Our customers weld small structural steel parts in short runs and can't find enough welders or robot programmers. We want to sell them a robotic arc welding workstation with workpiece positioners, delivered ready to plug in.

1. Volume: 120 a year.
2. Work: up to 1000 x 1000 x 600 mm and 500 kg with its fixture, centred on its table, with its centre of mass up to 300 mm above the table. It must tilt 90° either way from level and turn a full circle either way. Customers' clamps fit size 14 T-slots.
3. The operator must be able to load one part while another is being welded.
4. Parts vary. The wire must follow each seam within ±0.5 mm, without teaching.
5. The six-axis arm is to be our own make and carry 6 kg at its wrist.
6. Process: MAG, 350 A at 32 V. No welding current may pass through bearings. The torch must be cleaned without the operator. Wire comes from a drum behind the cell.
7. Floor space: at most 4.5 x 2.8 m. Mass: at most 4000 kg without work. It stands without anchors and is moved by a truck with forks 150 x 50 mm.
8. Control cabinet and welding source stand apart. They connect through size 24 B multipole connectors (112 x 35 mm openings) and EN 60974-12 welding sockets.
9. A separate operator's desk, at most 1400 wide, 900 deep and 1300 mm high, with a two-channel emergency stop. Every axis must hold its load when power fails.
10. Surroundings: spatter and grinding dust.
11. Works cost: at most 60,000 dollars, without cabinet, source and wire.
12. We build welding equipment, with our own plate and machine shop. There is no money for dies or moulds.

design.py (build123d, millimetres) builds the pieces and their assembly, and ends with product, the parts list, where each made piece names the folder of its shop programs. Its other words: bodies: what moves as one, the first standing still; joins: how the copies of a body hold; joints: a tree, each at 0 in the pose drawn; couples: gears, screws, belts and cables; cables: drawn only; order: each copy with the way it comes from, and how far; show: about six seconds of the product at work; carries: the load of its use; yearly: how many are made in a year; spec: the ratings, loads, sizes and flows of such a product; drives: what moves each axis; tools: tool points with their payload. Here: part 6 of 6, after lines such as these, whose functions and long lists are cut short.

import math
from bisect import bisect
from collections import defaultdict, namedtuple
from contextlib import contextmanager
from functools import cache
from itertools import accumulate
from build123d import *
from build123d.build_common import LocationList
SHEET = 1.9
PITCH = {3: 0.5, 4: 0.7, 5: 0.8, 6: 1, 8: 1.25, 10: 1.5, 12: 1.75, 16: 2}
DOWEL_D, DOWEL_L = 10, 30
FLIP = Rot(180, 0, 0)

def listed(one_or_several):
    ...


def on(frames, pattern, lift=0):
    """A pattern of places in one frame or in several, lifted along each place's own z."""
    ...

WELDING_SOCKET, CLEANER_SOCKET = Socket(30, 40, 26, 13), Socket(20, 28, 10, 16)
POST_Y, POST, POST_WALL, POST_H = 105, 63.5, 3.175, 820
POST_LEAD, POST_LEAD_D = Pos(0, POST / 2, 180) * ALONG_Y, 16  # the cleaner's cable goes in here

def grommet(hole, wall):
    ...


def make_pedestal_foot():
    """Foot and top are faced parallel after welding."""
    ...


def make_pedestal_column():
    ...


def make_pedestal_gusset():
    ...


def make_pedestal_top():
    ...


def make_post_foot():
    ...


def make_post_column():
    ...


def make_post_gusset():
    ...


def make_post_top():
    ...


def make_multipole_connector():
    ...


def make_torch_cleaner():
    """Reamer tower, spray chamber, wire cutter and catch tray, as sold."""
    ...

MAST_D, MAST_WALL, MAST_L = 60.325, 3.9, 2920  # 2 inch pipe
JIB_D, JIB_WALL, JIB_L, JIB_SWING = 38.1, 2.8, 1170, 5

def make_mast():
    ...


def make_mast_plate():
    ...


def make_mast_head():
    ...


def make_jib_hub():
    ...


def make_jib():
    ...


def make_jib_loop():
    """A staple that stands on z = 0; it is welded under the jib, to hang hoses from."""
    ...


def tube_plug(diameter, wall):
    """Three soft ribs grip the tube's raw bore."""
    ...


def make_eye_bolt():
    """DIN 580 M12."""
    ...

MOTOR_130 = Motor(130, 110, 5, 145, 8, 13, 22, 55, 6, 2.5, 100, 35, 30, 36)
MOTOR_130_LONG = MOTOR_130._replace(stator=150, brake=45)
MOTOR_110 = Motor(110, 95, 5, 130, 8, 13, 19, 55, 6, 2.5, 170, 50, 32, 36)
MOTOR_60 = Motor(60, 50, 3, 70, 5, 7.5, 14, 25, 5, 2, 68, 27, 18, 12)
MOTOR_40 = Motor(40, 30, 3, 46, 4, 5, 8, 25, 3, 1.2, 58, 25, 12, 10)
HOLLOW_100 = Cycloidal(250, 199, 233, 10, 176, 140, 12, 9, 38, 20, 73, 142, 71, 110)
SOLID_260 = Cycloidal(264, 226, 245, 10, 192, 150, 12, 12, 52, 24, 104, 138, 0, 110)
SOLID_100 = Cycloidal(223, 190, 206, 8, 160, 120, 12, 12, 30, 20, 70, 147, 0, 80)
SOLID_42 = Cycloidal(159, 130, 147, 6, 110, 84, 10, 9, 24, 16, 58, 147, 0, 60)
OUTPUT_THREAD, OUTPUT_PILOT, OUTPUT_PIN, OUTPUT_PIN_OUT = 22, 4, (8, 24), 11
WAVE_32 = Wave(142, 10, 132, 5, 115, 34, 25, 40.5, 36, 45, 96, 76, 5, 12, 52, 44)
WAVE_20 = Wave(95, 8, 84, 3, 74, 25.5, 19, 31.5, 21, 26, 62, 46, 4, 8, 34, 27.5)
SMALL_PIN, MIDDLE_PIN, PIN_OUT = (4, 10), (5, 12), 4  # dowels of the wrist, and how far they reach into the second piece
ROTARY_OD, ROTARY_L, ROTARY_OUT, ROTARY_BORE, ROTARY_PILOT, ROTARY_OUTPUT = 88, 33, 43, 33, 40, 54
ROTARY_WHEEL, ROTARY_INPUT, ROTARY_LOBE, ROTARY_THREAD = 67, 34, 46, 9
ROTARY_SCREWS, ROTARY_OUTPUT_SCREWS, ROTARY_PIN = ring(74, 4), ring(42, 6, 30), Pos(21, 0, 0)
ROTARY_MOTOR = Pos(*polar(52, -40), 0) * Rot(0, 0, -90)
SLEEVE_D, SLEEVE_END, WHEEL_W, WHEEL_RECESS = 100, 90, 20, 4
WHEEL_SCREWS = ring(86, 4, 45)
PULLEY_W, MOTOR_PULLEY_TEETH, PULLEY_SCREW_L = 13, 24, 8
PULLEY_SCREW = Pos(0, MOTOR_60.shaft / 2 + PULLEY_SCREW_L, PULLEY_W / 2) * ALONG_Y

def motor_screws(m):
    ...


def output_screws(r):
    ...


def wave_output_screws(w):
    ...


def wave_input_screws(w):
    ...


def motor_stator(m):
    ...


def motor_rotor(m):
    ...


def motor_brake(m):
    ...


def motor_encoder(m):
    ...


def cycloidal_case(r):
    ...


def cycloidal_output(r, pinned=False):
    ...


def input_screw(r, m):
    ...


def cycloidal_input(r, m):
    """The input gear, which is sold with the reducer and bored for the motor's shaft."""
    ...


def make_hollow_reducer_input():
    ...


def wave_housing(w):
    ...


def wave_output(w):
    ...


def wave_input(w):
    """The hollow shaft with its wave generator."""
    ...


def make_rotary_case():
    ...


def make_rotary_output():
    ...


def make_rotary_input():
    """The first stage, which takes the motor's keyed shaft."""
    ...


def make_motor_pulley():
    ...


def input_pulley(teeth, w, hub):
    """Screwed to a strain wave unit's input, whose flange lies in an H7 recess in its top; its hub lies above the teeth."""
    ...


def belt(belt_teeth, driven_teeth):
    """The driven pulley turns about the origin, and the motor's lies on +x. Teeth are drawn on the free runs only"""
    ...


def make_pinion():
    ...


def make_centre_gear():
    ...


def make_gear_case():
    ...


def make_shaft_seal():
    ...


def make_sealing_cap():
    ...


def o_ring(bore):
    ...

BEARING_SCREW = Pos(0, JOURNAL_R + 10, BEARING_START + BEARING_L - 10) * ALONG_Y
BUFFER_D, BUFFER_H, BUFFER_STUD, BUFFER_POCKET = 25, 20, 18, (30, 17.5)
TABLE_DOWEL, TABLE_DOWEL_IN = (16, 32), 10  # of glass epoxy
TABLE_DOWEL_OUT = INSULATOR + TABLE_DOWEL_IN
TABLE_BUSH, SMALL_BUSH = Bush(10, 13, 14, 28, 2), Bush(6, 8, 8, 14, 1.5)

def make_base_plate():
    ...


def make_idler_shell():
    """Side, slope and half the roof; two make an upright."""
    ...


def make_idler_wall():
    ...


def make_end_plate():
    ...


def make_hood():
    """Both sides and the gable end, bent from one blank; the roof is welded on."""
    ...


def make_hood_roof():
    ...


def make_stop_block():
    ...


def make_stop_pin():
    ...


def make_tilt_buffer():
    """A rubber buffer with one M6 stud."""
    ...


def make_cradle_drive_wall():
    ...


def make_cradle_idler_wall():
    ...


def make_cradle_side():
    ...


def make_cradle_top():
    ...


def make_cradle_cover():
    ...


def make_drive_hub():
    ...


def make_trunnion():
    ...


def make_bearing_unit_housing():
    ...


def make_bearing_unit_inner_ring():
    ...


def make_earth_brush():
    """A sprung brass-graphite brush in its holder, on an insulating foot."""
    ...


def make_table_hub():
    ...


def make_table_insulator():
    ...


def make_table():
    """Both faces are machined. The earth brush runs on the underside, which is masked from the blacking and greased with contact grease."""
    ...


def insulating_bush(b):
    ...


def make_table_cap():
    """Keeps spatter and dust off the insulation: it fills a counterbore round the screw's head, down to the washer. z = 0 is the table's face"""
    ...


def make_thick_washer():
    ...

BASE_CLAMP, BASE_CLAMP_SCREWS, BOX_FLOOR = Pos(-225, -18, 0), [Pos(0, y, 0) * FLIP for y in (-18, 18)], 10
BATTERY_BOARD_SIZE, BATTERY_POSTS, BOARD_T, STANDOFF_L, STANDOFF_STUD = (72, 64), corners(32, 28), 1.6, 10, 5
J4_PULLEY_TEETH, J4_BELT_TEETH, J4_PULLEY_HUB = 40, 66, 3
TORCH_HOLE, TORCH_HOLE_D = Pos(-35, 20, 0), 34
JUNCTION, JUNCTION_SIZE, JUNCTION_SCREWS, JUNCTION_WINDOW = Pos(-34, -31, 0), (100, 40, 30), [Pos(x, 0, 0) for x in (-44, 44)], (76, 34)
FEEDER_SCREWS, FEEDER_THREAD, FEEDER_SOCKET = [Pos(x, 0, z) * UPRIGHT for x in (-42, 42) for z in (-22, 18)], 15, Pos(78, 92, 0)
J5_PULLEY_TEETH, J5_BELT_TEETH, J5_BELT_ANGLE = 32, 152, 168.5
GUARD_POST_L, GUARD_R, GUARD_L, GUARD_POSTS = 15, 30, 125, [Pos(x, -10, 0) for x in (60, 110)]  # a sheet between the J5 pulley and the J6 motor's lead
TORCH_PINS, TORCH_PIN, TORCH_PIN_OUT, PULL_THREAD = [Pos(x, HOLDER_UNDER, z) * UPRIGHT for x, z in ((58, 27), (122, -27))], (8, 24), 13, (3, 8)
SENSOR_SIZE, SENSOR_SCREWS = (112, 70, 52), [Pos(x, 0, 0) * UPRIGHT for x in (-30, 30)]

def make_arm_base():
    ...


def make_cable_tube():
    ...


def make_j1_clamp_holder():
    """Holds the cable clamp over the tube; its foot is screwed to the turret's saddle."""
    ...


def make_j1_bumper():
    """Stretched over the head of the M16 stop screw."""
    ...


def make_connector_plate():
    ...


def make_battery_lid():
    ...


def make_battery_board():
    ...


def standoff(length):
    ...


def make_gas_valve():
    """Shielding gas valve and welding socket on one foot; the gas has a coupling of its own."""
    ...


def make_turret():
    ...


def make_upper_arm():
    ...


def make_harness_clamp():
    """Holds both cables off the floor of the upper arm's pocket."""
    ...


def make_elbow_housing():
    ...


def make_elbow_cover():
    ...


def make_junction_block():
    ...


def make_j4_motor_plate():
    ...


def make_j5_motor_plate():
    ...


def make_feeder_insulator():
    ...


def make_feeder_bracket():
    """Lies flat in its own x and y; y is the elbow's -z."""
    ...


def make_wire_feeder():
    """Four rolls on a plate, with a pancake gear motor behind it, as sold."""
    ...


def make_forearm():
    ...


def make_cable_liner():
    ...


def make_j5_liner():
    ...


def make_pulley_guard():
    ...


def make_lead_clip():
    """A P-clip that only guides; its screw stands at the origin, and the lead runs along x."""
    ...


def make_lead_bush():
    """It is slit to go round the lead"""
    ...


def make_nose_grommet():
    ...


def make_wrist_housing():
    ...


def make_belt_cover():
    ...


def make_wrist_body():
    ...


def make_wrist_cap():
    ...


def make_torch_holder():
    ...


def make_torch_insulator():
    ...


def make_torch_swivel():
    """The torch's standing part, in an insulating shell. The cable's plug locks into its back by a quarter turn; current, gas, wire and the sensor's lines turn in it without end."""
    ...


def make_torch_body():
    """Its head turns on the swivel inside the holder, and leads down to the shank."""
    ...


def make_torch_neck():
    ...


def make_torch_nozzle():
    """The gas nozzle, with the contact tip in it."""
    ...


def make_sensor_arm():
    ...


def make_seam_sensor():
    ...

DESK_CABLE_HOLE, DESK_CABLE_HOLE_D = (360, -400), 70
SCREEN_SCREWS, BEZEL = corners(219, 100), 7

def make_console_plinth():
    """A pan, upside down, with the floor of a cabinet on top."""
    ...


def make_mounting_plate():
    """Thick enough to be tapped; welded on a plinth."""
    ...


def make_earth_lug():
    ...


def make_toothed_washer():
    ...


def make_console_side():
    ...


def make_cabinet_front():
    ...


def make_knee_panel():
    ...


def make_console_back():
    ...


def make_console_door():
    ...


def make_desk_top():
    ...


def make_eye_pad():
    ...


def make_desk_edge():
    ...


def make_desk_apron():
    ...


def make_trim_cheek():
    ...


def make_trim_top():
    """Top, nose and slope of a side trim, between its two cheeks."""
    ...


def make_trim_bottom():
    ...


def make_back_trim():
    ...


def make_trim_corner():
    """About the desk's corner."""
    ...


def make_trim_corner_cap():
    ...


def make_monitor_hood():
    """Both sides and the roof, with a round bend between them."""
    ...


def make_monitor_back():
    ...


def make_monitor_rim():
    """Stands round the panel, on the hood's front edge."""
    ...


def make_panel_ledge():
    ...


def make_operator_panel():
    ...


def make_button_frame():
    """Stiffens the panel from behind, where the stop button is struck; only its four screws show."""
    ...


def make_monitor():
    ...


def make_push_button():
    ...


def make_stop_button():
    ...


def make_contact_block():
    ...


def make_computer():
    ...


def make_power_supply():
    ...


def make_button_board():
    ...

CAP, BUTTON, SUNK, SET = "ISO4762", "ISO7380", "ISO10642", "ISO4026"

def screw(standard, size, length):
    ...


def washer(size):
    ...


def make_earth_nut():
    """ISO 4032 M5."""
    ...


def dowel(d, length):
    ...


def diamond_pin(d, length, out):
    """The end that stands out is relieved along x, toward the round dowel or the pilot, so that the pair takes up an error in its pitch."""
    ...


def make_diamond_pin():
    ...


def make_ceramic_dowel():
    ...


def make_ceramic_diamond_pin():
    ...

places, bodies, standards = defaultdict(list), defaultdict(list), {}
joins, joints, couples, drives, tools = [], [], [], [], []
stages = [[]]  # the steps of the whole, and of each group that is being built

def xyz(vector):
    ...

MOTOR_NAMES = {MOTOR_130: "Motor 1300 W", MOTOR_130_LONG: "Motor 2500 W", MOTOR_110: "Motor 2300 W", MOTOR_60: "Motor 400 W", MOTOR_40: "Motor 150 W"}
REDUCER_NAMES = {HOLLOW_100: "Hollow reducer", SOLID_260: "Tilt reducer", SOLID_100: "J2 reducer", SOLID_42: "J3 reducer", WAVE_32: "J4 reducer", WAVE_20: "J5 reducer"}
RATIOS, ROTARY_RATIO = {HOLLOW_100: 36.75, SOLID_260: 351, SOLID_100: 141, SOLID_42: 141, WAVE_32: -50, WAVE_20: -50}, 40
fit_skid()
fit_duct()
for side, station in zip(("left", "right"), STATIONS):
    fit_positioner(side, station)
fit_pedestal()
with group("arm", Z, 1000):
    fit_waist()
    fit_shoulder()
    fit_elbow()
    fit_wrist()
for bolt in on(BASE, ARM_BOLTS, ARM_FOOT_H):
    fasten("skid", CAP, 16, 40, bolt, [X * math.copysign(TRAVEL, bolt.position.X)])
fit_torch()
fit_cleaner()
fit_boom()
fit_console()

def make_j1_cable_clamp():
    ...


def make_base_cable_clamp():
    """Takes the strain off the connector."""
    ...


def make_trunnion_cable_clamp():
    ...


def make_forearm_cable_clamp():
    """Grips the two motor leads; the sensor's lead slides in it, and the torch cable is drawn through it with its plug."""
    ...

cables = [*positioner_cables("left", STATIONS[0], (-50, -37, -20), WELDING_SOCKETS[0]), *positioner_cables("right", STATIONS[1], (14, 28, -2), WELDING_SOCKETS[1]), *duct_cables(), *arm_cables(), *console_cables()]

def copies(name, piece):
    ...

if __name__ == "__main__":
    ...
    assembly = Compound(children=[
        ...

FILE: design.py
        *copies("Tilt reducer input", cycloidal_input(SOLID_260, MOTOR_130_LONG)),  # Tilt reducer input
        *copies("Drive hub", make_drive_hub()),  # Drive hub
        *copies("Cradle top", make_cradle_top()),  # Cradle top
        *copies("Cradle drive wall", make_cradle_drive_wall()),  # Cradle drive wall
        *copies("Cradle idler wall", make_cradle_idler_wall()),  # Cradle idler wall
        *copies("Cradle side", make_cradle_side()),  # Cradle side
        *copies("Stop pin", make_stop_pin()),  # Stop pin
        *copies("Trunnion", make_trunnion()),  # Trunnion
        *copies("Trunnion cable clamp", make_trunnion_cable_clamp()),  # Trunnion cable clamp
        *copies("Idler wall", make_idler_wall()),  # Idler wall
        *copies("Idler shell", make_idler_shell()),  # Idler shell
        *copies("Stop block", make_stop_block()),  # Stop block
        *copies("Tilt buffer", make_tilt_buffer()),  # Tilt buffer
        *copies("Bearing unit housing", make_bearing_unit_housing()),  # Bearing unit housing
        *copies("Bearing unit inner ring", make_bearing_unit_inner_ring()),  # Bearing unit inner ring
        *copies("Hollow reducer case", cycloidal_case(HOLLOW_100)),  # Hollow reducer case
        *copies("Hollow reducer output", cycloidal_output(HOLLOW_100)),  # Hollow reducer output
        *copies("Hollow reducer input", make_hollow_reducer_input()),  # Hollow reducer input
        *copies("Centre gear", make_centre_gear()),  # Centre gear
        *copies("Gear case", make_gear_case()),  # Gear case
        *copies("Sealing cap", make_sealing_cap()),  # Sealing cap
        *copies("Motor 1300 W stator", motor_stator(MOTOR_130)),  # Motor 1300 W stator
        *copies("Motor 1300 W rotor", motor_rotor(MOTOR_130)),  # Motor 1300 W rotor
        *copies("Motor 1300 W brake", motor_brake(MOTOR_130)),  # Motor 1300 W brake
        *copies("Motor 1300 W encoder", motor_encoder(MOTOR_130)),  # Motor 1300 W encoder
        *copies("Pinion", make_pinion()),  # Pinion
        *copies("Cradle cover", make_cradle_cover()),  # Cradle cover
        *copies("Base plate", make_base_plate()),  # Base plate
        *copies("Dowel", dowel(DOWEL_D, DOWEL_L)),  # Dowel
        *copies("Diamond pin", make_diamond_pin()),  # Diamond pin
        *copies("End plate", make_end_plate()),  # End plate
        *copies("Hood", make_hood()),  # Hood
        *copies("Hood roof", make_hood_roof()),  # Hood roof
        *copies("Earth brush", make_earth_brush()),  # Earth brush
        *copies("Table hub", make_table_hub()),  # Table hub
        *copies("Table dowel", dowel(*TABLE_DOWEL)),  # Table dowel
        *copies("Table diamond pin", diamond_pin(*TABLE_DOWEL, TABLE_DOWEL_OUT)),  # Table diamond pin
        *copies("Table insulator", make_table_insulator()),  # Table insulator
        *copies("Table", make_table()),  # Table
        *copies("Insulating bush", insulating_bush(TABLE_BUSH)),  # Insulating bush
        *copies("Thick washer", make_thick_washer()),  # Thick washer
        *copies("Table cap", make_table_cap()),  # Table cap
        *copies("Pedestal foot", make_pedestal_foot()),  # Pedestal foot
        *copies("Pedestal column", make_pedestal_column()),  # Pedestal column
        *copies("Pedestal gusset", make_pedestal_gusset()),  # Pedestal gusset
        *copies("Pedestal top", make_pedestal_top()),  # Pedestal top
        *copies("Turret", make_turret()),  # Turret
        *copies("Shaft seal", make_shaft_seal()),  # Shaft seal
        *copies("J1 bumper", make_j1_bumper()),  # J1 bumper
        *copies("Arm base", make_arm_base()),  # Arm base
        *copies("Cable tube", make_cable_tube()),  # Cable tube
        *copies("Base cable clamp", make_base_cable_clamp()),  # Base cable clamp
        *copies("J1 clamp holder", make_j1_clamp_holder()),  # J1 clamp holder
        *copies("J1 cable clamp", make_j1_cable_clamp()),  # J1 cable clamp
        *copies("Gas valve", make_gas_valve()),  # Gas valve
        *copies("Connector plate", make_connector_plate()),  # Connector plate
        *copies("Arm connector", make_multipole_connector()),  # Arm connector
        *copies("Battery lid", make_battery_lid()),  # Battery lid
        *copies("Standoff", standoff(STANDOFF_L)),  # Standoff
        *copies("Battery board", make_battery_board()),  # Battery board
        *copies("J2 reducer case", cycloidal_case(SOLID_100)),  # J2 reducer case
        *copies("J2 reducer output", cycloidal_output(SOLID_100, pinned=True)),  # J2 reducer output
        *copies("Motor 2300 W stator", motor_stator(MOTOR_110)),  # Motor 2300 W stator
        *copies("Motor 2300 W rotor", motor_rotor(MOTOR_110)),  # Motor 2300 W rotor
        *copies("Motor 2300 W brake", motor_brake(MOTOR_110)),  # Motor 2300 W brake
        *copies("Motor 2300 W encoder", motor_encoder(MOTOR_110)),  # Motor 2300 W encoder
        *copies("J2 reducer input", cycloidal_input(SOLID_100, MOTOR_110)),  # J2 reducer input
        *copies("Upper arm", make_upper_arm()),  # Upper arm
        *copies("Harness clamp", make_harness_clamp()),  # Harness clamp
        *copies("Elbow housing", make_elbow_housing()),  # Elbow housing
        *copies("Toothed washer", make_toothed_washer()),  # Toothed washer
        *copies("Earth lug", make_earth_lug()),  # Earth lug
        *copies("J3 reducer case", cycloidal_case(SOLID_42)),  # J3 reducer case
        *copies("J3 reducer output", cycloidal_output(SOLID_42, pinned=True)),  # J3 reducer output
        *copies("J3 reducer input", cycloidal_input(SOLID_42, MOTOR_110)),  # J3 reducer input
        *copies("J4 reducer housing", wave_housing(WAVE_32)),  # J4 reducer housing
        *copies("J4 reducer output", wave_output(WAVE_32)),  # J4 reducer output
        *copies("J4 reducer input", wave_input(WAVE_32)),  # J4 reducer input
        *copies("J4 pulley", input_pulley(J4_PULLEY_TEETH, WAVE_32, J4_PULLEY_HUB)),  # J4 pulley
        *copies("J4 motor plate", make_j4_motor_plate()),  # J4 motor plate
        *copies("Motor 400 W stator", motor_stator(MOTOR_60)),  # Motor 400 W stator
        *copies("Motor 400 W rotor", motor_rotor(MOTOR_60)),  # Motor 400 W rotor
        *copies("Motor 400 W brake", motor_brake(MOTOR_60)),  # Motor 400 W brake
        *copies("Motor 400 W encoder", motor_encoder(MOTOR_60)),  # Motor 400 W encoder
        *copies("Motor pulley", make_motor_pulley()),  # Motor pulley
        *copies("J4 belt", belt(J4_BELT_TEETH, J4_PULLEY_TEETH)),  # J4 belt
        *copies("Cable liner", make_cable_liner()),  # Cable liner
        *copies("Forearm", make_forearm()),  # Forearm
        *copies("Forearm cable clamp", make_forearm_cable_clamp()),  # Forearm cable clamp
        *copies("Elbow cover", make_elbow_cover()),  # Elbow cover
        *copies("Cover grommet", grommet(TORCH_HOLE_D, SHEET)),  # Cover grommet
        *copies("Junction block", make_junction_block()),  # Junction block
        *copies("Earth nut", make_earth_nut()),  # Earth nut
        *copies("Feeder bracket", make_feeder_bracket()),  # Feeder bracket
        *copies("Feeder insulator", make_feeder_insulator()),  # Feeder insulator
        *copies("Wire feeder", make_wire_feeder()),  # Wire feeder
        *copies("Small insulating bush", insulating_bush(SMALL_BUSH)),  # Small insulating bush
        *copies("Wrist housing", make_wrist_housing()),  # Wrist housing
        *copies("Nose grommet", make_nose_grommet()),  # Nose grommet
        *copies("J5 reducer housing", wave_housing(WAVE_20)),  # J5 reducer housing
        *copies("J5 reducer output", wave_output(WAVE_20)),  # J5 reducer output
        *copies("J5 reducer input", wave_input(WAVE_20)),  # J5 reducer input
        *copies("J5 pulley", input_pulley(J5_PULLEY_TEETH, WAVE_20, 0)),  # J5 pulley
        *copies("J5 motor plate", make_j5_motor_plate()),  # J5 motor plate
        *copies("J5 belt", belt(J5_BELT_TEETH, J5_PULLEY_TEETH)),  # J5 belt
        *copies("J5 liner", make_j5_liner()),  # J5 liner
        *copies("Guard standoff", standoff(GUARD_POST_L)),  # Guard standoff
        *copies("Pulley guard", make_pulley_guard()),  # Pulley guard
        *copies("Lead clip", make_lead_clip()),  # Lead clip
        *copies("Wrist body", make_wrist_body()),  # Wrist body
        *copies("Motor 150 W stator", motor_stator(MOTOR_40)),  # Motor 150 W stator
        *copies("Motor 150 W rotor", motor_rotor(MOTOR_40)),  # Motor 150 W rotor
        *copies("Motor 150 W brake", motor_brake(MOTOR_40)),  # Motor 150 W brake
        *copies("Motor 150 W encoder", motor_encoder(MOTOR_40)),  # Motor 150 W encoder
        *copies("J6 reducer housing", make_rotary_case()),  # J6 reducer housing
        *copies("J6 reducer output", make_rotary_output()),  # J6 reducer output
        *copies("J6 reducer input", make_rotary_input()),  # J6 reducer input
        *copies("Lead bush", make_lead_bush()),  # Lead bush
        *copies("Wrist cap", make_wrist_cap()),  # Wrist cap
        *copies("Belt cover", make_belt_cover()),  # Belt cover
        *copies("Torch holder", make_torch_holder()),  # Torch holder
        *copies("Torch body", make_torch_body()),  # Torch body
        *copies("Torch swivel", make_torch_swivel()),  # Torch swivel
        *copies("Torch neck", make_torch_neck()),  # Torch neck
        *copies("Torch nozzle", make_torch_nozzle()),  # Torch nozzle
        *copies("Torch insulator", make_torch_insulator()),  # Torch insulator
        *copies("Ceramic dowel", make_ceramic_dowel()),  # Ceramic dowel
        *copies("Ceramic diamond pin", make_ceramic_diamond_pin()),  # Ceramic diamond pin
        *copies("Sensor arm", make_sensor_arm()),  # Sensor arm
        *copies("Seam sensor", make_seam_sensor()),  # Seam sensor
        *copies("Post foot", make_post_foot()),  # Post foot
        *copies("Post column", make_post_column()),  # Post column
        *copies("Post gusset", make_post_gusset()),  # Post gusset
        *copies("Post top", make_post_top()),  # Post top
        *copies("Post grommet", grommet(POST_LEAD_D, POST_WALL)),  # Post grommet
        *copies("Torch cleaner", make_torch_cleaner()),  # Torch cleaner
        *copies("Mast", make_mast()),  # Mast
        *copies("Mast plate", make_mast_plate()),  # Mast plate
        *copies("Mast head", make_mast_head()),  # Mast head
        *copies("Mast plug", tube_plug(MAST_D, MAST_WALL)),  # Mast plug
        *copies("Jib hub", make_jib_hub()),  # Jib hub
        *copies("Jib", make_jib()),  # Jib
        *copies("Jib loop", make_jib_loop()),  # Jib loop
        *copies("Jib plug", tube_plug(JIB_D, JIB_WALL)),  # Jib plug
        *copies("Eye bolt", make_eye_bolt()),  # Eye bolt
        *copies("Console plinth", make_console_plinth()),  # Console plinth
        *copies("Mounting plate", make_mounting_plate()),  # Mounting plate
        *copies("Console side", make_console_side()),  # Console side
        *copies("Cabinet front", make_cabinet_front()),  # Cabinet front
        *copies("Knee panel", make_knee_panel()),  # Knee panel
        *copies("Console back", make_console_back()),  # Console back
        *copies("Desk top", make_desk_top()),  # Desk top
        *copies("Desk apron", make_desk_apron()),  # Desk apron
        *copies("Desk edge", make_desk_edge()),  # Desk edge
        *copies("Back trim", make_back_trim()),  # Back trim
        *copies("Trim cheek", make_trim_cheek()),  # Trim cheek
        *copies("Trim top", make_trim_top()),  # Trim top
        *copies("Trim bottom", make_trim_bottom()),  # Trim bottom
        *copies("Trim corner cap", make_trim_corner_cap()),  # Trim corner cap
        *copies("Trim corner", make_trim_corner()),  # Trim corner
        *copies("Monitor back", make_monitor_back()),  # Monitor back
        *copies("Monitor hood", make_monitor_hood()),  # Monitor hood
        *copies("Panel ledge", make_panel_ledge()),  # Panel ledge
        *copies("Monitor rim", make_monitor_rim()),  # Monitor rim
        *copies("Eye pad", make_eye_pad()),  # Eye pad
        *copies("Desk grommet", grommet(DESK_CABLE_HOLE_D, SHEET)),  # Desk grommet
        *copies("Computer", make_computer()),  # Computer
        *copies("Power supply", make_power_supply()),  # Power supply
        *copies("Button board", make_button_board()),  # Button board
        *copies("Operator panel", make_operator_panel()),  # Operator panel
        *copies("Button frame", make_button_frame()),  # Button frame
        *copies("Monitor", make_monitor()),  # Monitor
        *copies("Green button", make_push_button()),  # Green button
        *copies("Red button", make_push_button()),  # Red button
        *copies("Stop button", make_stop_button()),  # Stop button
        *copies("Contact block", make_contact_block()),  # Contact block
        *copies("Stop contact block", make_contact_block()),  # Stop contact block
        *copies("Console door", make_console_door()),  # Console door
        *copies("Button screw M3x6", screw(BUTTON, 3, 6)),  # Button screw M3x6
        *copies("Button screw M3x8", screw(BUTTON, 3, 8)),  # Button screw M3x8
        *copies("Button screw M4x6", screw(BUTTON, 4, 6)),  # Button screw M4x6
        *copies("Button screw M4x8", screw(BUTTON, 4, 8)),  # Button screw M4x8
        *copies("Button screw M4x10", screw(BUTTON, 4, 10)),  # Button screw M4x10
        *copies("Button screw M5x8", screw(BUTTON, 5, 8)),  # Button screw M5x8
        *copies("Button screw M5x10", screw(BUTTON, 5, 10)),  # Button screw M5x10
        *copies("Button screw M6x8", screw(BUTTON, 6, 8)),  # Button screw M6x8
        *copies("Button screw M6x10", screw(BUTTON, 6, 10)),  # Button screw M6x10
        *copies("Button screw M6x12", screw(BUTTON, 6, 12)),  # Button screw M6x12
        *copies("Cap screw M3x12", screw(CAP, 3, 12)),  # Cap screw M3x12
        *copies("Cap screw M3x14", screw(CAP, 3, 14)),  # Cap screw M3x14
        *copies("Cap screw M4x12", screw(CAP, 4, 12)),  # Cap screw M4x12
        *copies("Cap screw M4x14", screw(CAP, 4, 14)),  # Cap screw M4x14
        *copies("Cap screw M4x16", screw(CAP, 4, 16)),  # Cap screw M4x16
        *copies("Cap screw M5x14", screw(CAP, 5, 14)),  # Cap screw M5x14
        *copies("Cap screw M5x20", screw(CAP, 5, 20)),  # Cap screw M5x20
        *copies("Cap screw M5x40", screw(CAP, 5, 40)),  # Cap screw M5x40
        *copies("Cap screw M6x16", screw(CAP, 6, 16)),  # Cap screw M6x16
        *copies("Cap screw M6x25", screw(CAP, 6, 25)),  # Cap screw M6x25
        *copies("Cap screw M6x30", screw(CAP, 6, 30)),  # Cap screw M6x30
        *copies("Cap screw M8x16", screw(CAP, 8, 16)),  # Cap screw M8x16
        *copies("Cap screw M8x25", screw(CAP, 8, 25)),  # Cap screw M8x25
        *copies("Cap screw M8x35", screw(CAP, 8, 35)),  # Cap screw M8x35
        *copies("Cap screw M10x20", screw(CAP, 10, 20)),  # Cap screw M10x20
        *copies("Cap screw M10x30", screw(CAP, 10, 30)),  # Cap screw M10x30
        *copies("Cap screw M10x35", screw(CAP, 10, 35)),  # Cap screw M10x35
        *copies("Cap screw M10x40", screw(CAP, 10, 40)),  # Cap screw M10x40
        *copies("Cap screw M10x60", screw(CAP, 10, 60)),  # Cap screw M10x60
        *copies("Cap screw M10x100", screw(CAP, 10, 100)),  # Cap screw M10x100
        *copies("Cap screw M12x40", screw(CAP, 12, 40)),  # Cap screw M12x40
        *copies("Cap screw M12x50", screw(CAP, 12, 50)),  # Cap screw M12x50
        *copies("Cap screw M12x65", screw(CAP, 12, 65)),  # Cap screw M12x65
        *copies("Cap screw M16x20", screw(CAP, 16, 20)),  # Cap screw M16x20
        *copies("Cap screw M16x40", screw(CAP, 16, 40)),  # Cap screw M16x40
        *copies("Countersunk screw M6x16", screw(SUNK, 6, 16)),  # Countersunk screw M6x16
        *copies("Countersunk screw M6x20", screw(SUNK, 6, 20)),  # Countersunk screw M6x20
        *copies("Countersunk screw M12x35", screw(SUNK, 12, 35)),  # Countersunk screw M12x35
        *copies("Dowel 4x10", dowel(4, 10)),  # Dowel 4x10
        *copies("Diamond pin 5x12", diamond_pin(*MIDDLE_PIN, PIN_OUT)),  # Diamond pin 5x12
        *copies("Diamond pin 4x10", diamond_pin(*SMALL_PIN, PIN_OUT)),  # Diamond pin 4x10
        *copies("Diamond pin 8x24", diamond_pin(*OUTPUT_PIN, OUTPUT_PIN_OUT)),  # Diamond pin 8x24
        *copies("O-ring 60", o_ring(60)),  # O-ring 60
        *copies("O-ring 80", o_ring(80)),  # O-ring 80
        *copies("O-ring 95", o_ring(95)),  # O-ring 95
        *copies("O-ring 110", o_ring(110)),  # O-ring 110
        *copies("O-ring 130", o_ring(130)),  # O-ring 130
        *copies("O-ring 190", o_ring(190)),  # O-ring 190
        *copies("O-ring 199", o_ring(199)),  # O-ring 199
        *copies("O-ring 226", o_ring(226)),  # O-ring 226
        *copies("Set screw M4x8", screw(SET, 4, 8)),  # Set screw M4x8
        *copies("Set screw M6x8", screw(SET, 6, 8)),  # Set screw M6x8
        *copies("Set screw M6x25", screw(SET, 6, 25)),  # Set screw M6x25
        *copies("Set screw M8x8", screw(SET, 8, 8)),  # Set screw M8x8
        *copies("Set screw M10x10", screw(SET, 10, 10)),  # Set screw M10x10
        *copies("Set screw M16x16", screw(SET, 16, 16)),  # Set screw M16x16
        *copies("Washer M6", washer(6)),  # Washer M6
        *copies("Washer M10", washer(10)),  # Washer M10
        *copies("Washer M12", washer(12)),  # Washer M12
        *copies("Washer M16", washer(16)),  # Washer M16
    ])

# ---------------------------------------------------------------- what each piece is

STEEL, SHEET_STEEL, ALUMINIUM, CAST_ALUMINIUM, IRON = "mild steel S235", "steel DC01", "aluminium 6061-T6", "aluminium A356", "ductile iron"
GREY, BLACK, WHITE, IVORY, RED, LIGHT_GREY = "#6f7375 paint", "#141414 paint", "#e6e6e6 paint", "#d2d0c4 paint", "#7d1420 paint", "#c4c4c4 paint"
MADE = [
    (STEEL, GREY, "Side rail, End rail, Middle rail, Short member, Long member, Fork tube, Foot, Foot plate, Left deck, Right deck, Station pad, Arm pad, Mast bracket, Mast gusset, Base plate"),
    (STEEL, BLACK, "Pedestal foot, Pedestal column, Pedestal gusset, Pedestal top, Post foot, Post column, Post gusset, Post top, Connector plate, Battery lid"),
    (STEEL, LIGHT_GREY, "Mast, Mast plate, Mast head, Jib hub, Jib, Jib loop, Console back, Mounting plate, Eye pad, Panel ledge, Button frame"),
    (STEEL, WHITE, "Upright sole, Drive wall, Idler wall, Upright frame, Drive shell, Idler shell, Stop block, Cradle top, Cradle drive wall, Cradle idler wall, Cradle side, Cradle cover, Stop pin"),
    (STEEL, RED, "Duct strap, Duct plug plate, Duct lid, End plate, Back trim"),
    (STEEL, "blackened steel", "Table, Table hub, Cable tube"),
    (STEEL, "zinc steel", "J4 motor plate, J5 motor plate, Sensor arm"),
    (SHEET_STEEL, "zinc steel", "Pulley guard"),
    (STEEL, IVORY, "Feeder bracket"),
    (SHEET_STEEL, RED, "Main duct, Cross duct, Branch duct, Duct end, Hood, Hood roof, Trim cheek, Trim top, Trim bottom, Trim corner, Trim corner cap"),
    (SHEET_STEEL, LIGHT_GREY, "Console plinth, Console side, Cabinet front, Knee panel, Console door, Desk top, Desk edge, Desk apron, Monitor back, Monitor hood, Monitor rim, Operator panel"),
    (SHEET_STEEL, IVORY, "Elbow cover, Wrist cap"),
    ("steel C45", "blackened steel", "Drive hub, Trunnion"),
    ("case-hardening steel 16MnCr5", "steel", "Pinion, Centre gear"),
    (IRON, BLACK, "Arm base"),
    (IRON, IVORY, "Turret"),
    (CAST_ALUMINIUM, IVORY, "Upper arm, Elbow housing, Forearm, Wrist housing, Belt cover, Gear case"),  # the foundry delivers them solution-treated and aged to T6
    (ALUMINIUM, IVORY, "Wrist body, Torch holder"),
    (ALUMINIUM, "aluminium", "Motor adapter, J1 clamp holder"),
    ("PA6", "black plastic", "Cable liner, J5 liner"),
    ("phenolic laminate", "brown plastic", "Table insulator, Feeder insulator, Torch insulator"),
    ("FR4", "green plastic", "Battery board, Button board"),
]


def thread(size, where, depth, male=False, pitch=None):
    """The threads of a bought piece; each goes down from its place."""
    return [{"male": male, "d": size, "pitch": pitch or PITCH[size], "from": xyz(place.position), "to": xyz((place * Pos(0, 0, -depth)).position)} for place in listed(where)]


def bought(title, finish, grams, material="steel", threads=None):
    return {"bought": title, "finish": finish, "material": material, "grams": grams, **({"threads": threads} if threads else {})}


pieces = {name: {"folder": name.lower().replace(" ", "_"), "material": material, "finish": finish} for material, finish, names in MADE for name in names.split(", ")}
pieces |= {name: {"bought": standard} for name, standard in standards.items()}
for motor, rating, masses in ((MOTOR_130, "1.3 kW 8.3 N m 10.5 A, to 4500 rpm", (5200, 1900, 1300, 300)), (MOTOR_130_LONG, "2.5 kW 11.9 N m 11 A, to 3000 rpm", (7800, 2900, 1700, 300)),
                              (MOTOR_110, "2.3 kW 7.5 N m 9 A, to 5000 rpm", (6500, 2200, 1400, 250)), (MOTOR_60, "400 W 1.27 N m 2.6 A, to 6000 rpm", (900, 330, 400, 100)),
                              (MOTOR_40, "150 W 0.48 N m 1.5 A, to 6000 rpm", (370, 120, 170, 40))):
    title = f"AC servo motor {motor.side} flange 200 V {rating}, with shaft seal, 24 V brake and absolute encoder"
    for part, grams in zip(("stator", "rotor", "brake", "encoder"), masses):
        pieces[f"{MOTOR_NAMES[motor]} {part}"] = bought(title, "steel" if part == "rotor" else BLACK, grams)
for reducer, motor, size, masses in ((HOLLOW_100, MOTOR_130, "hollow, size 100 C", (5400, 10800, 1800)), (SOLID_260, MOTOR_130_LONG, "size 260 N with a planetary input stage, 2600 N m at 15 rpm", (9500, 21500, 900)),
                                     (SOLID_100, MOTOR_110, "size 100 N", (4600, 8700, 600)), (SOLID_42, MOTOR_110, "size 42 N", (1850, 3900, 550))):
    name, title = REDUCER_NAMES[reducer], f"cycloidal reducer, {size}, {RATIOS[reducer]}:1, with main bearings and seals"
    pieces[f"{name} case"] = bought(title, "steel", masses[0])
    pieces[f"{name} output"] = bought(title, "steel", masses[1], threads=thread(reducer.output_screw, output_screws(reducer), OUTPUT_THREAD))
    pieces[f"{name} input"] = bought(title, "steel", masses[2], threads=thread(6, on(FLIP, WHEEL_SCREWS, SLEEVE_END), 14) if reducer.bore else thread(6, input_screw(reducer, motor), 8))
for reducer, size, masses in ((WAVE_32, 32, (2600, 850, 480)), (WAVE_20, 20, (1000, 310, 160))):
    name, title = REDUCER_NAMES[reducer], f"hollow strain wave reducer unit, size {size}, 50:1, with crossed roller bearing"
    pieces[f"{name} housing"] = bought(title, "steel", masses[0])
    pieces[f"{name} output"] = bought(title, "steel", masses[1], threads=thread(reducer.output_screw, on(Pos(), wave_output_screws(reducer), reducer.out), 2 * reducer.output_screw + 1))
    pieces[f"{name} input"] = bought(title, "steel", masses[2], threads=thread(3, on(FLIP, wave_input_screws(reducer), reducer.length), 6))
ROTARY = f"hollow rotary reducer 88, bore 33, {ROTARY_RATIO}:1, 20 N m, with crossed roller bearing and a seat for a 40 motor"
TORCH, BEARING_UNIT = "robot MAG torch 350 A for a hollow wrist, with swan neck, endless swivel, twist-lock cable and slip rings for a sensor", "flange bearing unit UCF212"
PUSH_BUTTON, EMERGENCY_STOP = "push button 22 mm with contact block, 24 V 3 A", "emergency stop 22 mm, latching, with two opening contacts, 24 V 3 A"
pieces |= {
    "J6 reducer housing": bought(ROTARY, IVORY, 520, "aluminium", thread(4, on(ROTARY_MOTOR * FLIP, motor_screws(MOTOR_40)), ROTARY_THREAD)),
    "J6 reducer output": bought(ROTARY, "steel", 470, threads=thread(4, on(Pos(), ROTARY_OUTPUT_SCREWS, ROTARY_OUT), ROTARY_THREAD + 1)),
    "J6 reducer input": bought(ROTARY, "steel", 140),
    "Motor pulley": bought("timing pulley HTD 5M, 24 teeth, keyed bore 14", "aluminium", 35, "aluminium", thread(4, PULLEY_SCREW * Pos(0, 0, 2), PULLEY_SCREW_L + 2)),
    "J4 pulley": bought("timing pulley HTD 5M, 40 teeth, bored to order", "aluminium", 60, "aluminium"),
    "J5 pulley": bought("timing pulley HTD 5M, 32 teeth, bored to order", "aluminium", 45, "aluminium"),
    "J4 belt": bought("timing belt HTD 330-5M-9", "black rubber", 12, "rubber"),
    "J5 belt": bought("timing belt HTD 760-5M-9", "black rubber", 28, "rubber"),
    "Bearing unit housing": bought(BEARING_UNIT, GREY, 3500),
    "Bearing unit inner ring": bought(BEARING_UNIT, "steel", 800, threads=thread(10, BEARING_SCREW * Pos(0, 0, -2.2), 7.8)),
    "Shaft seal": bought("shaft seal DIN 3760 60 x 80 x 8 NBR", "black rubber", 25, "rubber NBR"),
    "Sealing cap": bought("sealing cap 80 x 8 NBR", "black rubber", 14, "rubber NBR"),  # seal and cap are steel cups in a thin skin, which their oversize squeezes
    "Cable sleeve": bought("snap-in cable bush 25 x 180", "black plastic", 30, "PA6"),
    "Post grommet": bought("rubber grommet for a 16 hole", "black rubber", 1.5, "rubber"),
    "Cover grommet": bought("rubber grommet for a 34 hole", "black rubber", 3.5, "rubber"),

    "Drop grommet": bought("rubber edge trim for a 12 wall, 600 long", "black rubber", 30, "rubber"),
    "Nose grommet": bought("rubber bush for a 36 hole", "black rubber", 5, "rubber"),
    "Desk grommet": bought("rubber grommet for a 70 hole", "black rubber", 6, "rubber"),
    "J1 cable clamp": bought("slit rubber cable clamp insert 52, for four cables", "black rubber", 30, "rubber"),
    "Trunnion cable clamp": bought("slit rubber cable clamp insert 40, for two cables", "black rubber", 20, "rubber"),
    "Forearm cable clamp": bought("slit foam cable clamp insert 94, for four cables", "black rubber", 22, "rubber foam"),
    "Harness clamp": bought("twin cable clamp 18 and 20 on a foot", "#d2d0c4 plastic", 21, "PA6"),
    "Base cable clamp": bought("strain relief clamp for three cables, 18, 12 and 12", "black plastic", 55, "PA6", thread(6, on(Pos(), BASE_CLAMP_SCREWS, -BOX_FLOOR), 14)),
    "Lead clip": bought("P-clip for a 10 cable", "white plastic", 0.7, "PA6"),
    "Lead bush": bought("slit rubber strain relief bush 8 x 12", "black rubber", 1, "rubber"),
    "Toothed washer": bought("toothed lock washer DIN 6797 A M5", "zinc steel", 0.3),
    "Earth nut": {"bought": "ISO4032 M5"},
    "Earth lug": bought("crimp ring terminal M5, 2.5 mm2", "tin", 1.5, "copper"),
    "Tilt buffer": bought("rubber buffer 25 x 20 M6", "black rubber", 22, "rubber", thread(6, Pos(), BUFFER_STUD, True)),
    "J1 bumper": bought("rubber bumper sleeve 24 x 36 x 15", "black rubber", 10, "rubber"),
    "Earth brush": bought("welding earth brush 400 A in sprung holder", "brass", 450, "brass"),
    "Insulating bush": bought("glass epoxy G10 insulating bush for M10, collar 28", "#b9c48a plastic", 3.5, "glass epoxy"),
    "Small insulating bush": bought("glass epoxy G10 insulating bush for M6, collar 14", "#b9c48a plastic", 0.6, "glass epoxy"),
    "Thick washer": bought("thick washer DIN 7349 for M10", "zinc steel", 13),
    "Table cap": bought("silicone push-in cap for a 30 counterbore with an M10 cap screw, spatter-proof", "black rubber", 8, "rubber silicone"),
    "Washer M6": {"bought": "ISO7089 M6"},
    "Table dowel": bought("glass epoxy G10 dowel, ground, 16 x 32", "#b9c48a plastic", 12, "glass epoxy"),
    "Table diamond pin": bought("glass epoxy G10 diamond locating pin, ground, 16 x 32", "#b9c48a plastic", 9.3, "glass epoxy"),
    "Ceramic dowel": bought("zirconia pull dowel, ground, 8 x 24, with an M3 thread to draw it", "white plastic", 6.8, "ceramic", thread(PULL_THREAD[0], Pos(0, 0, TORCH_PIN[1]), PULL_THREAD[1])),
    "Ceramic diamond pin": bought("zirconia diamond locating pin, ground, 8 x 24, with an M3 thread to draw it", "white plastic", 5.3, "ceramic", thread(PULL_THREAD[0], Pos(0, 0, TORCH_PIN[1]), PULL_THREAD[1])),
    "Diamond pin 4x10": bought("diamond locating pin, hardened and ground to m6, 4 x 10", "steel", 0.8),
    "Diamond pin 5x12": bought("diamond locating pin, hardened and ground to m6, 5 x 12", "steel", 1.6),
    "Diamond pin 8x24": bought("diamond locating pin, hardened and ground to m6, 8 x 24", "steel", 7.7),
    "Diamond pin": bought("diamond locating pin, hardened and ground to m6, 10 x 30", "steel", 15),
    "Dowel": {"bought": f"ISO2338 {DOWEL_D}x{DOWEL_L}"},
    "Dowel 4x10": {"bought": "ISO2338 4x10"},
    "Eye bolt": bought("eye bolt DIN 580 M12", "zinc steel", 180, threads=thread(12, Pos(), 20.5, True)),
    "Jib plug": bought("ribbed tube plug 38", "grey plastic", 12, "TPE"),
    "Mast plug": bought("ribbed tube plug 60", "grey plastic", 25, "TPE"),
    "Standoff": bought("hexagon standoff M3 x 10, male and female", "brass", 2, "brass", thread(3, Pos(), STANDOFF_STUD, True) + thread(3, Pos(0, 0, STANDOFF_L), 7)),
    "Guard standoff": bought("hexagon standoff M3 x 15, male and female", "brass", 3, "brass", thread(3, Pos(), STANDOFF_STUD, True) + thread(3, Pos(0, 0, GUARD_POST_L), 7)),
    # A 24 B housing has six slots. The duct's takes four 4-pole 40 A modules for the positioners' motors, and two 25-pole modules for their brakes and encoders and for the cleaner; the console's needs fewer.
    "Multipole connector": bought("modular multipole supply socket, size 24 B, keyed, 500 V 40 A", "#3a3c3e paint", 380, "aluminium"),
    # J1, J2 and J3 have a 40 A module each. J4, J5 and J6 (8 A peak at most) share the 12-pole one: nine phases and three earths.
    # Brakes (12), encoders (24), their battery (2), feeder, valve and sensor (10) take 48 of the 50 signal poles.
    "Arm connector": bought("modular multipole supply socket, size 24 B, keyed, with three 4-pole 500 V 40 A modules, one 12-pole 250 V 10 A and two 25-pole 50 V 4 A", "#3a3c3e paint", 380, "aluminium"),
    "Junction block": bought("junction block with keyed plugs, 500 V 40 A", "grey plastic", 140, "PA6", thread(4, JUNCTION_SCREWS, 10)),
    "Torch cleaner": bought("torch cleaning station with wire cutter, 24 V 10 W, air 6 bar", RED, 12000),
    "Gas valve": bought("shielding gas solenoid valve 24 V 6 W with a gas coupling and an insulated welding socket EN 60974-12, 50 to 70 mm2, 400 A", IVORY, 900, "brass"),
    "Wire feeder": bought("four-roll wire feeder 24 V 65 W", BLACK, 3800, "aluminium", thread(6, FEEDER_SCREWS, FEEDER_THREAD)),
    "Torch body": bought(TORCH, BLACK, 1100, "brass"),
    "Torch swivel": bought(TORCH, "black plastic", 220, "PA6-GF30"),
    "Torch neck": bought(TORCH, "stainless steel", 380, "copper"),
    "Torch nozzle": bought(TORCH, BLACK, 120, "copper"),
    "Seam sensor": bought("line laser seam sensor 24 V 5 W", BLACK, 650, "aluminium", thread(5, SENSOR_SCREWS, 10)),
    "Computer": bought("fanless industrial computer 24 V 60 W", "#303234 paint", 2800, "aluminium"),
    "Power supply": bought("enclosed power supply 230 V to 24 V 150 W, fused", "aluminium", 480, "aluminium"),
    "Monitor": bought("panel monitor 19 inch 24 V 25 W", "#202428 plastic", 4600, "aluminium", thread(4, on(FLIP, SCREEN_SCREWS), 5.5)),
    "Green button": bought(PUSH_BUTTON, "#1e8a3c plastic", 20, "PA6", thread(22, Pos(0, 0, -SHEET), 14, True, 1.5)),
    "Red button": bought(PUSH_BUTTON, "#c01820 plastic", 20, "PA6", thread(22, Pos(0, 0, -SHEET), 14, True, 1.5)),
    "Stop button": bought(EMERGENCY_STOP, "#c01820 plastic", 45, "PA6", thread(22, Pos(0, 0, -SHEET), 14, True, 1.5)),
    "Contact block": bought(PUSH_BUTTON, "black plastic", 35, "PA6", thread(22, Pos(0, 0, -SHEET), 14, False, 1.5)),
    "Stop contact block": bought(EMERGENCY_STOP, "black plastic", 40, "PA6", thread(22, Pos(0, 0, -SHEET), 14, False, 1.5)),
}
for name, socket, title, masses in (("Welding socket", WELDING_SOCKET, "insulated welding panel socket EN 60974-12, 50 to 70 mm2, 400 A", (110, 6)),
                                    ("Cleaner socket", CLEANER_SOCKET, "air panel coupling M20 for a 6 mm line", (25, 3))):
    pieces[name] = bought(title, "black plastic", masses[0], "PA6", thread(socket.thread, Pos(0, 0, -SHEET), socket.inside - SHEET, True, 1.5))
    pieces[f"{name} nut"] = bought(title, "black plastic", masses[1], "PA6", thread(socket.thread, Pos(0, 0, -SHEET), 5, False, 1.5))


def arm_pose(*angles):
    return {f"J{number}": angle for number, angle in enumerate(angles, 1)}


product = {
    "name": "Robot welding workstation with two positioners",
    "yearly": 120,
    "pieces": pieces,
    "bodies": dict(bodies),
    "joins": joins,
    "joints": joints,
    "couples": couples,
    "drives": drives,
    "tools": tools,
    "carries": [{"on": [f"Table-{number}"], "newtons": 4900} for number in (1, 2)],
    "cables": cables,
    "order": stages[0],
    "show": [
        {"move": arm_pose(78, 8, -20, -25, -15, -30) | {"right tilt": 20}, "seconds": 1},
        {"move": arm_pose(83, 6, -46, -12, 12, -13), "seconds": 0.6},
        {"move": {"right turn": 360}, "seconds": 1.4, "steady": True},
        {"move": arm_pose(60, 15, 0, 0, -20, 0), "seconds": 0.5},
        {"move": arm_pose(-80, 10, -15, 30, -15, 40) | {"right tilt": 0, "left tilt": -30, "left turn": 180}, "seconds": 1.2},
        {"move": arm_pose(-86, 2, -45, 19, 11, 19), "seconds": 0.5},
        {"move": arm_pose(-75, -6, -31, 18, 12, 18), "seconds": 1, "steady": True},
        {"move": arm_pose(-60, 10, 0, 0, 0, 0) | {"left tilt": 0}, "seconds": 0.6},
    ],
    "spec": {"grams": 3590000},
}
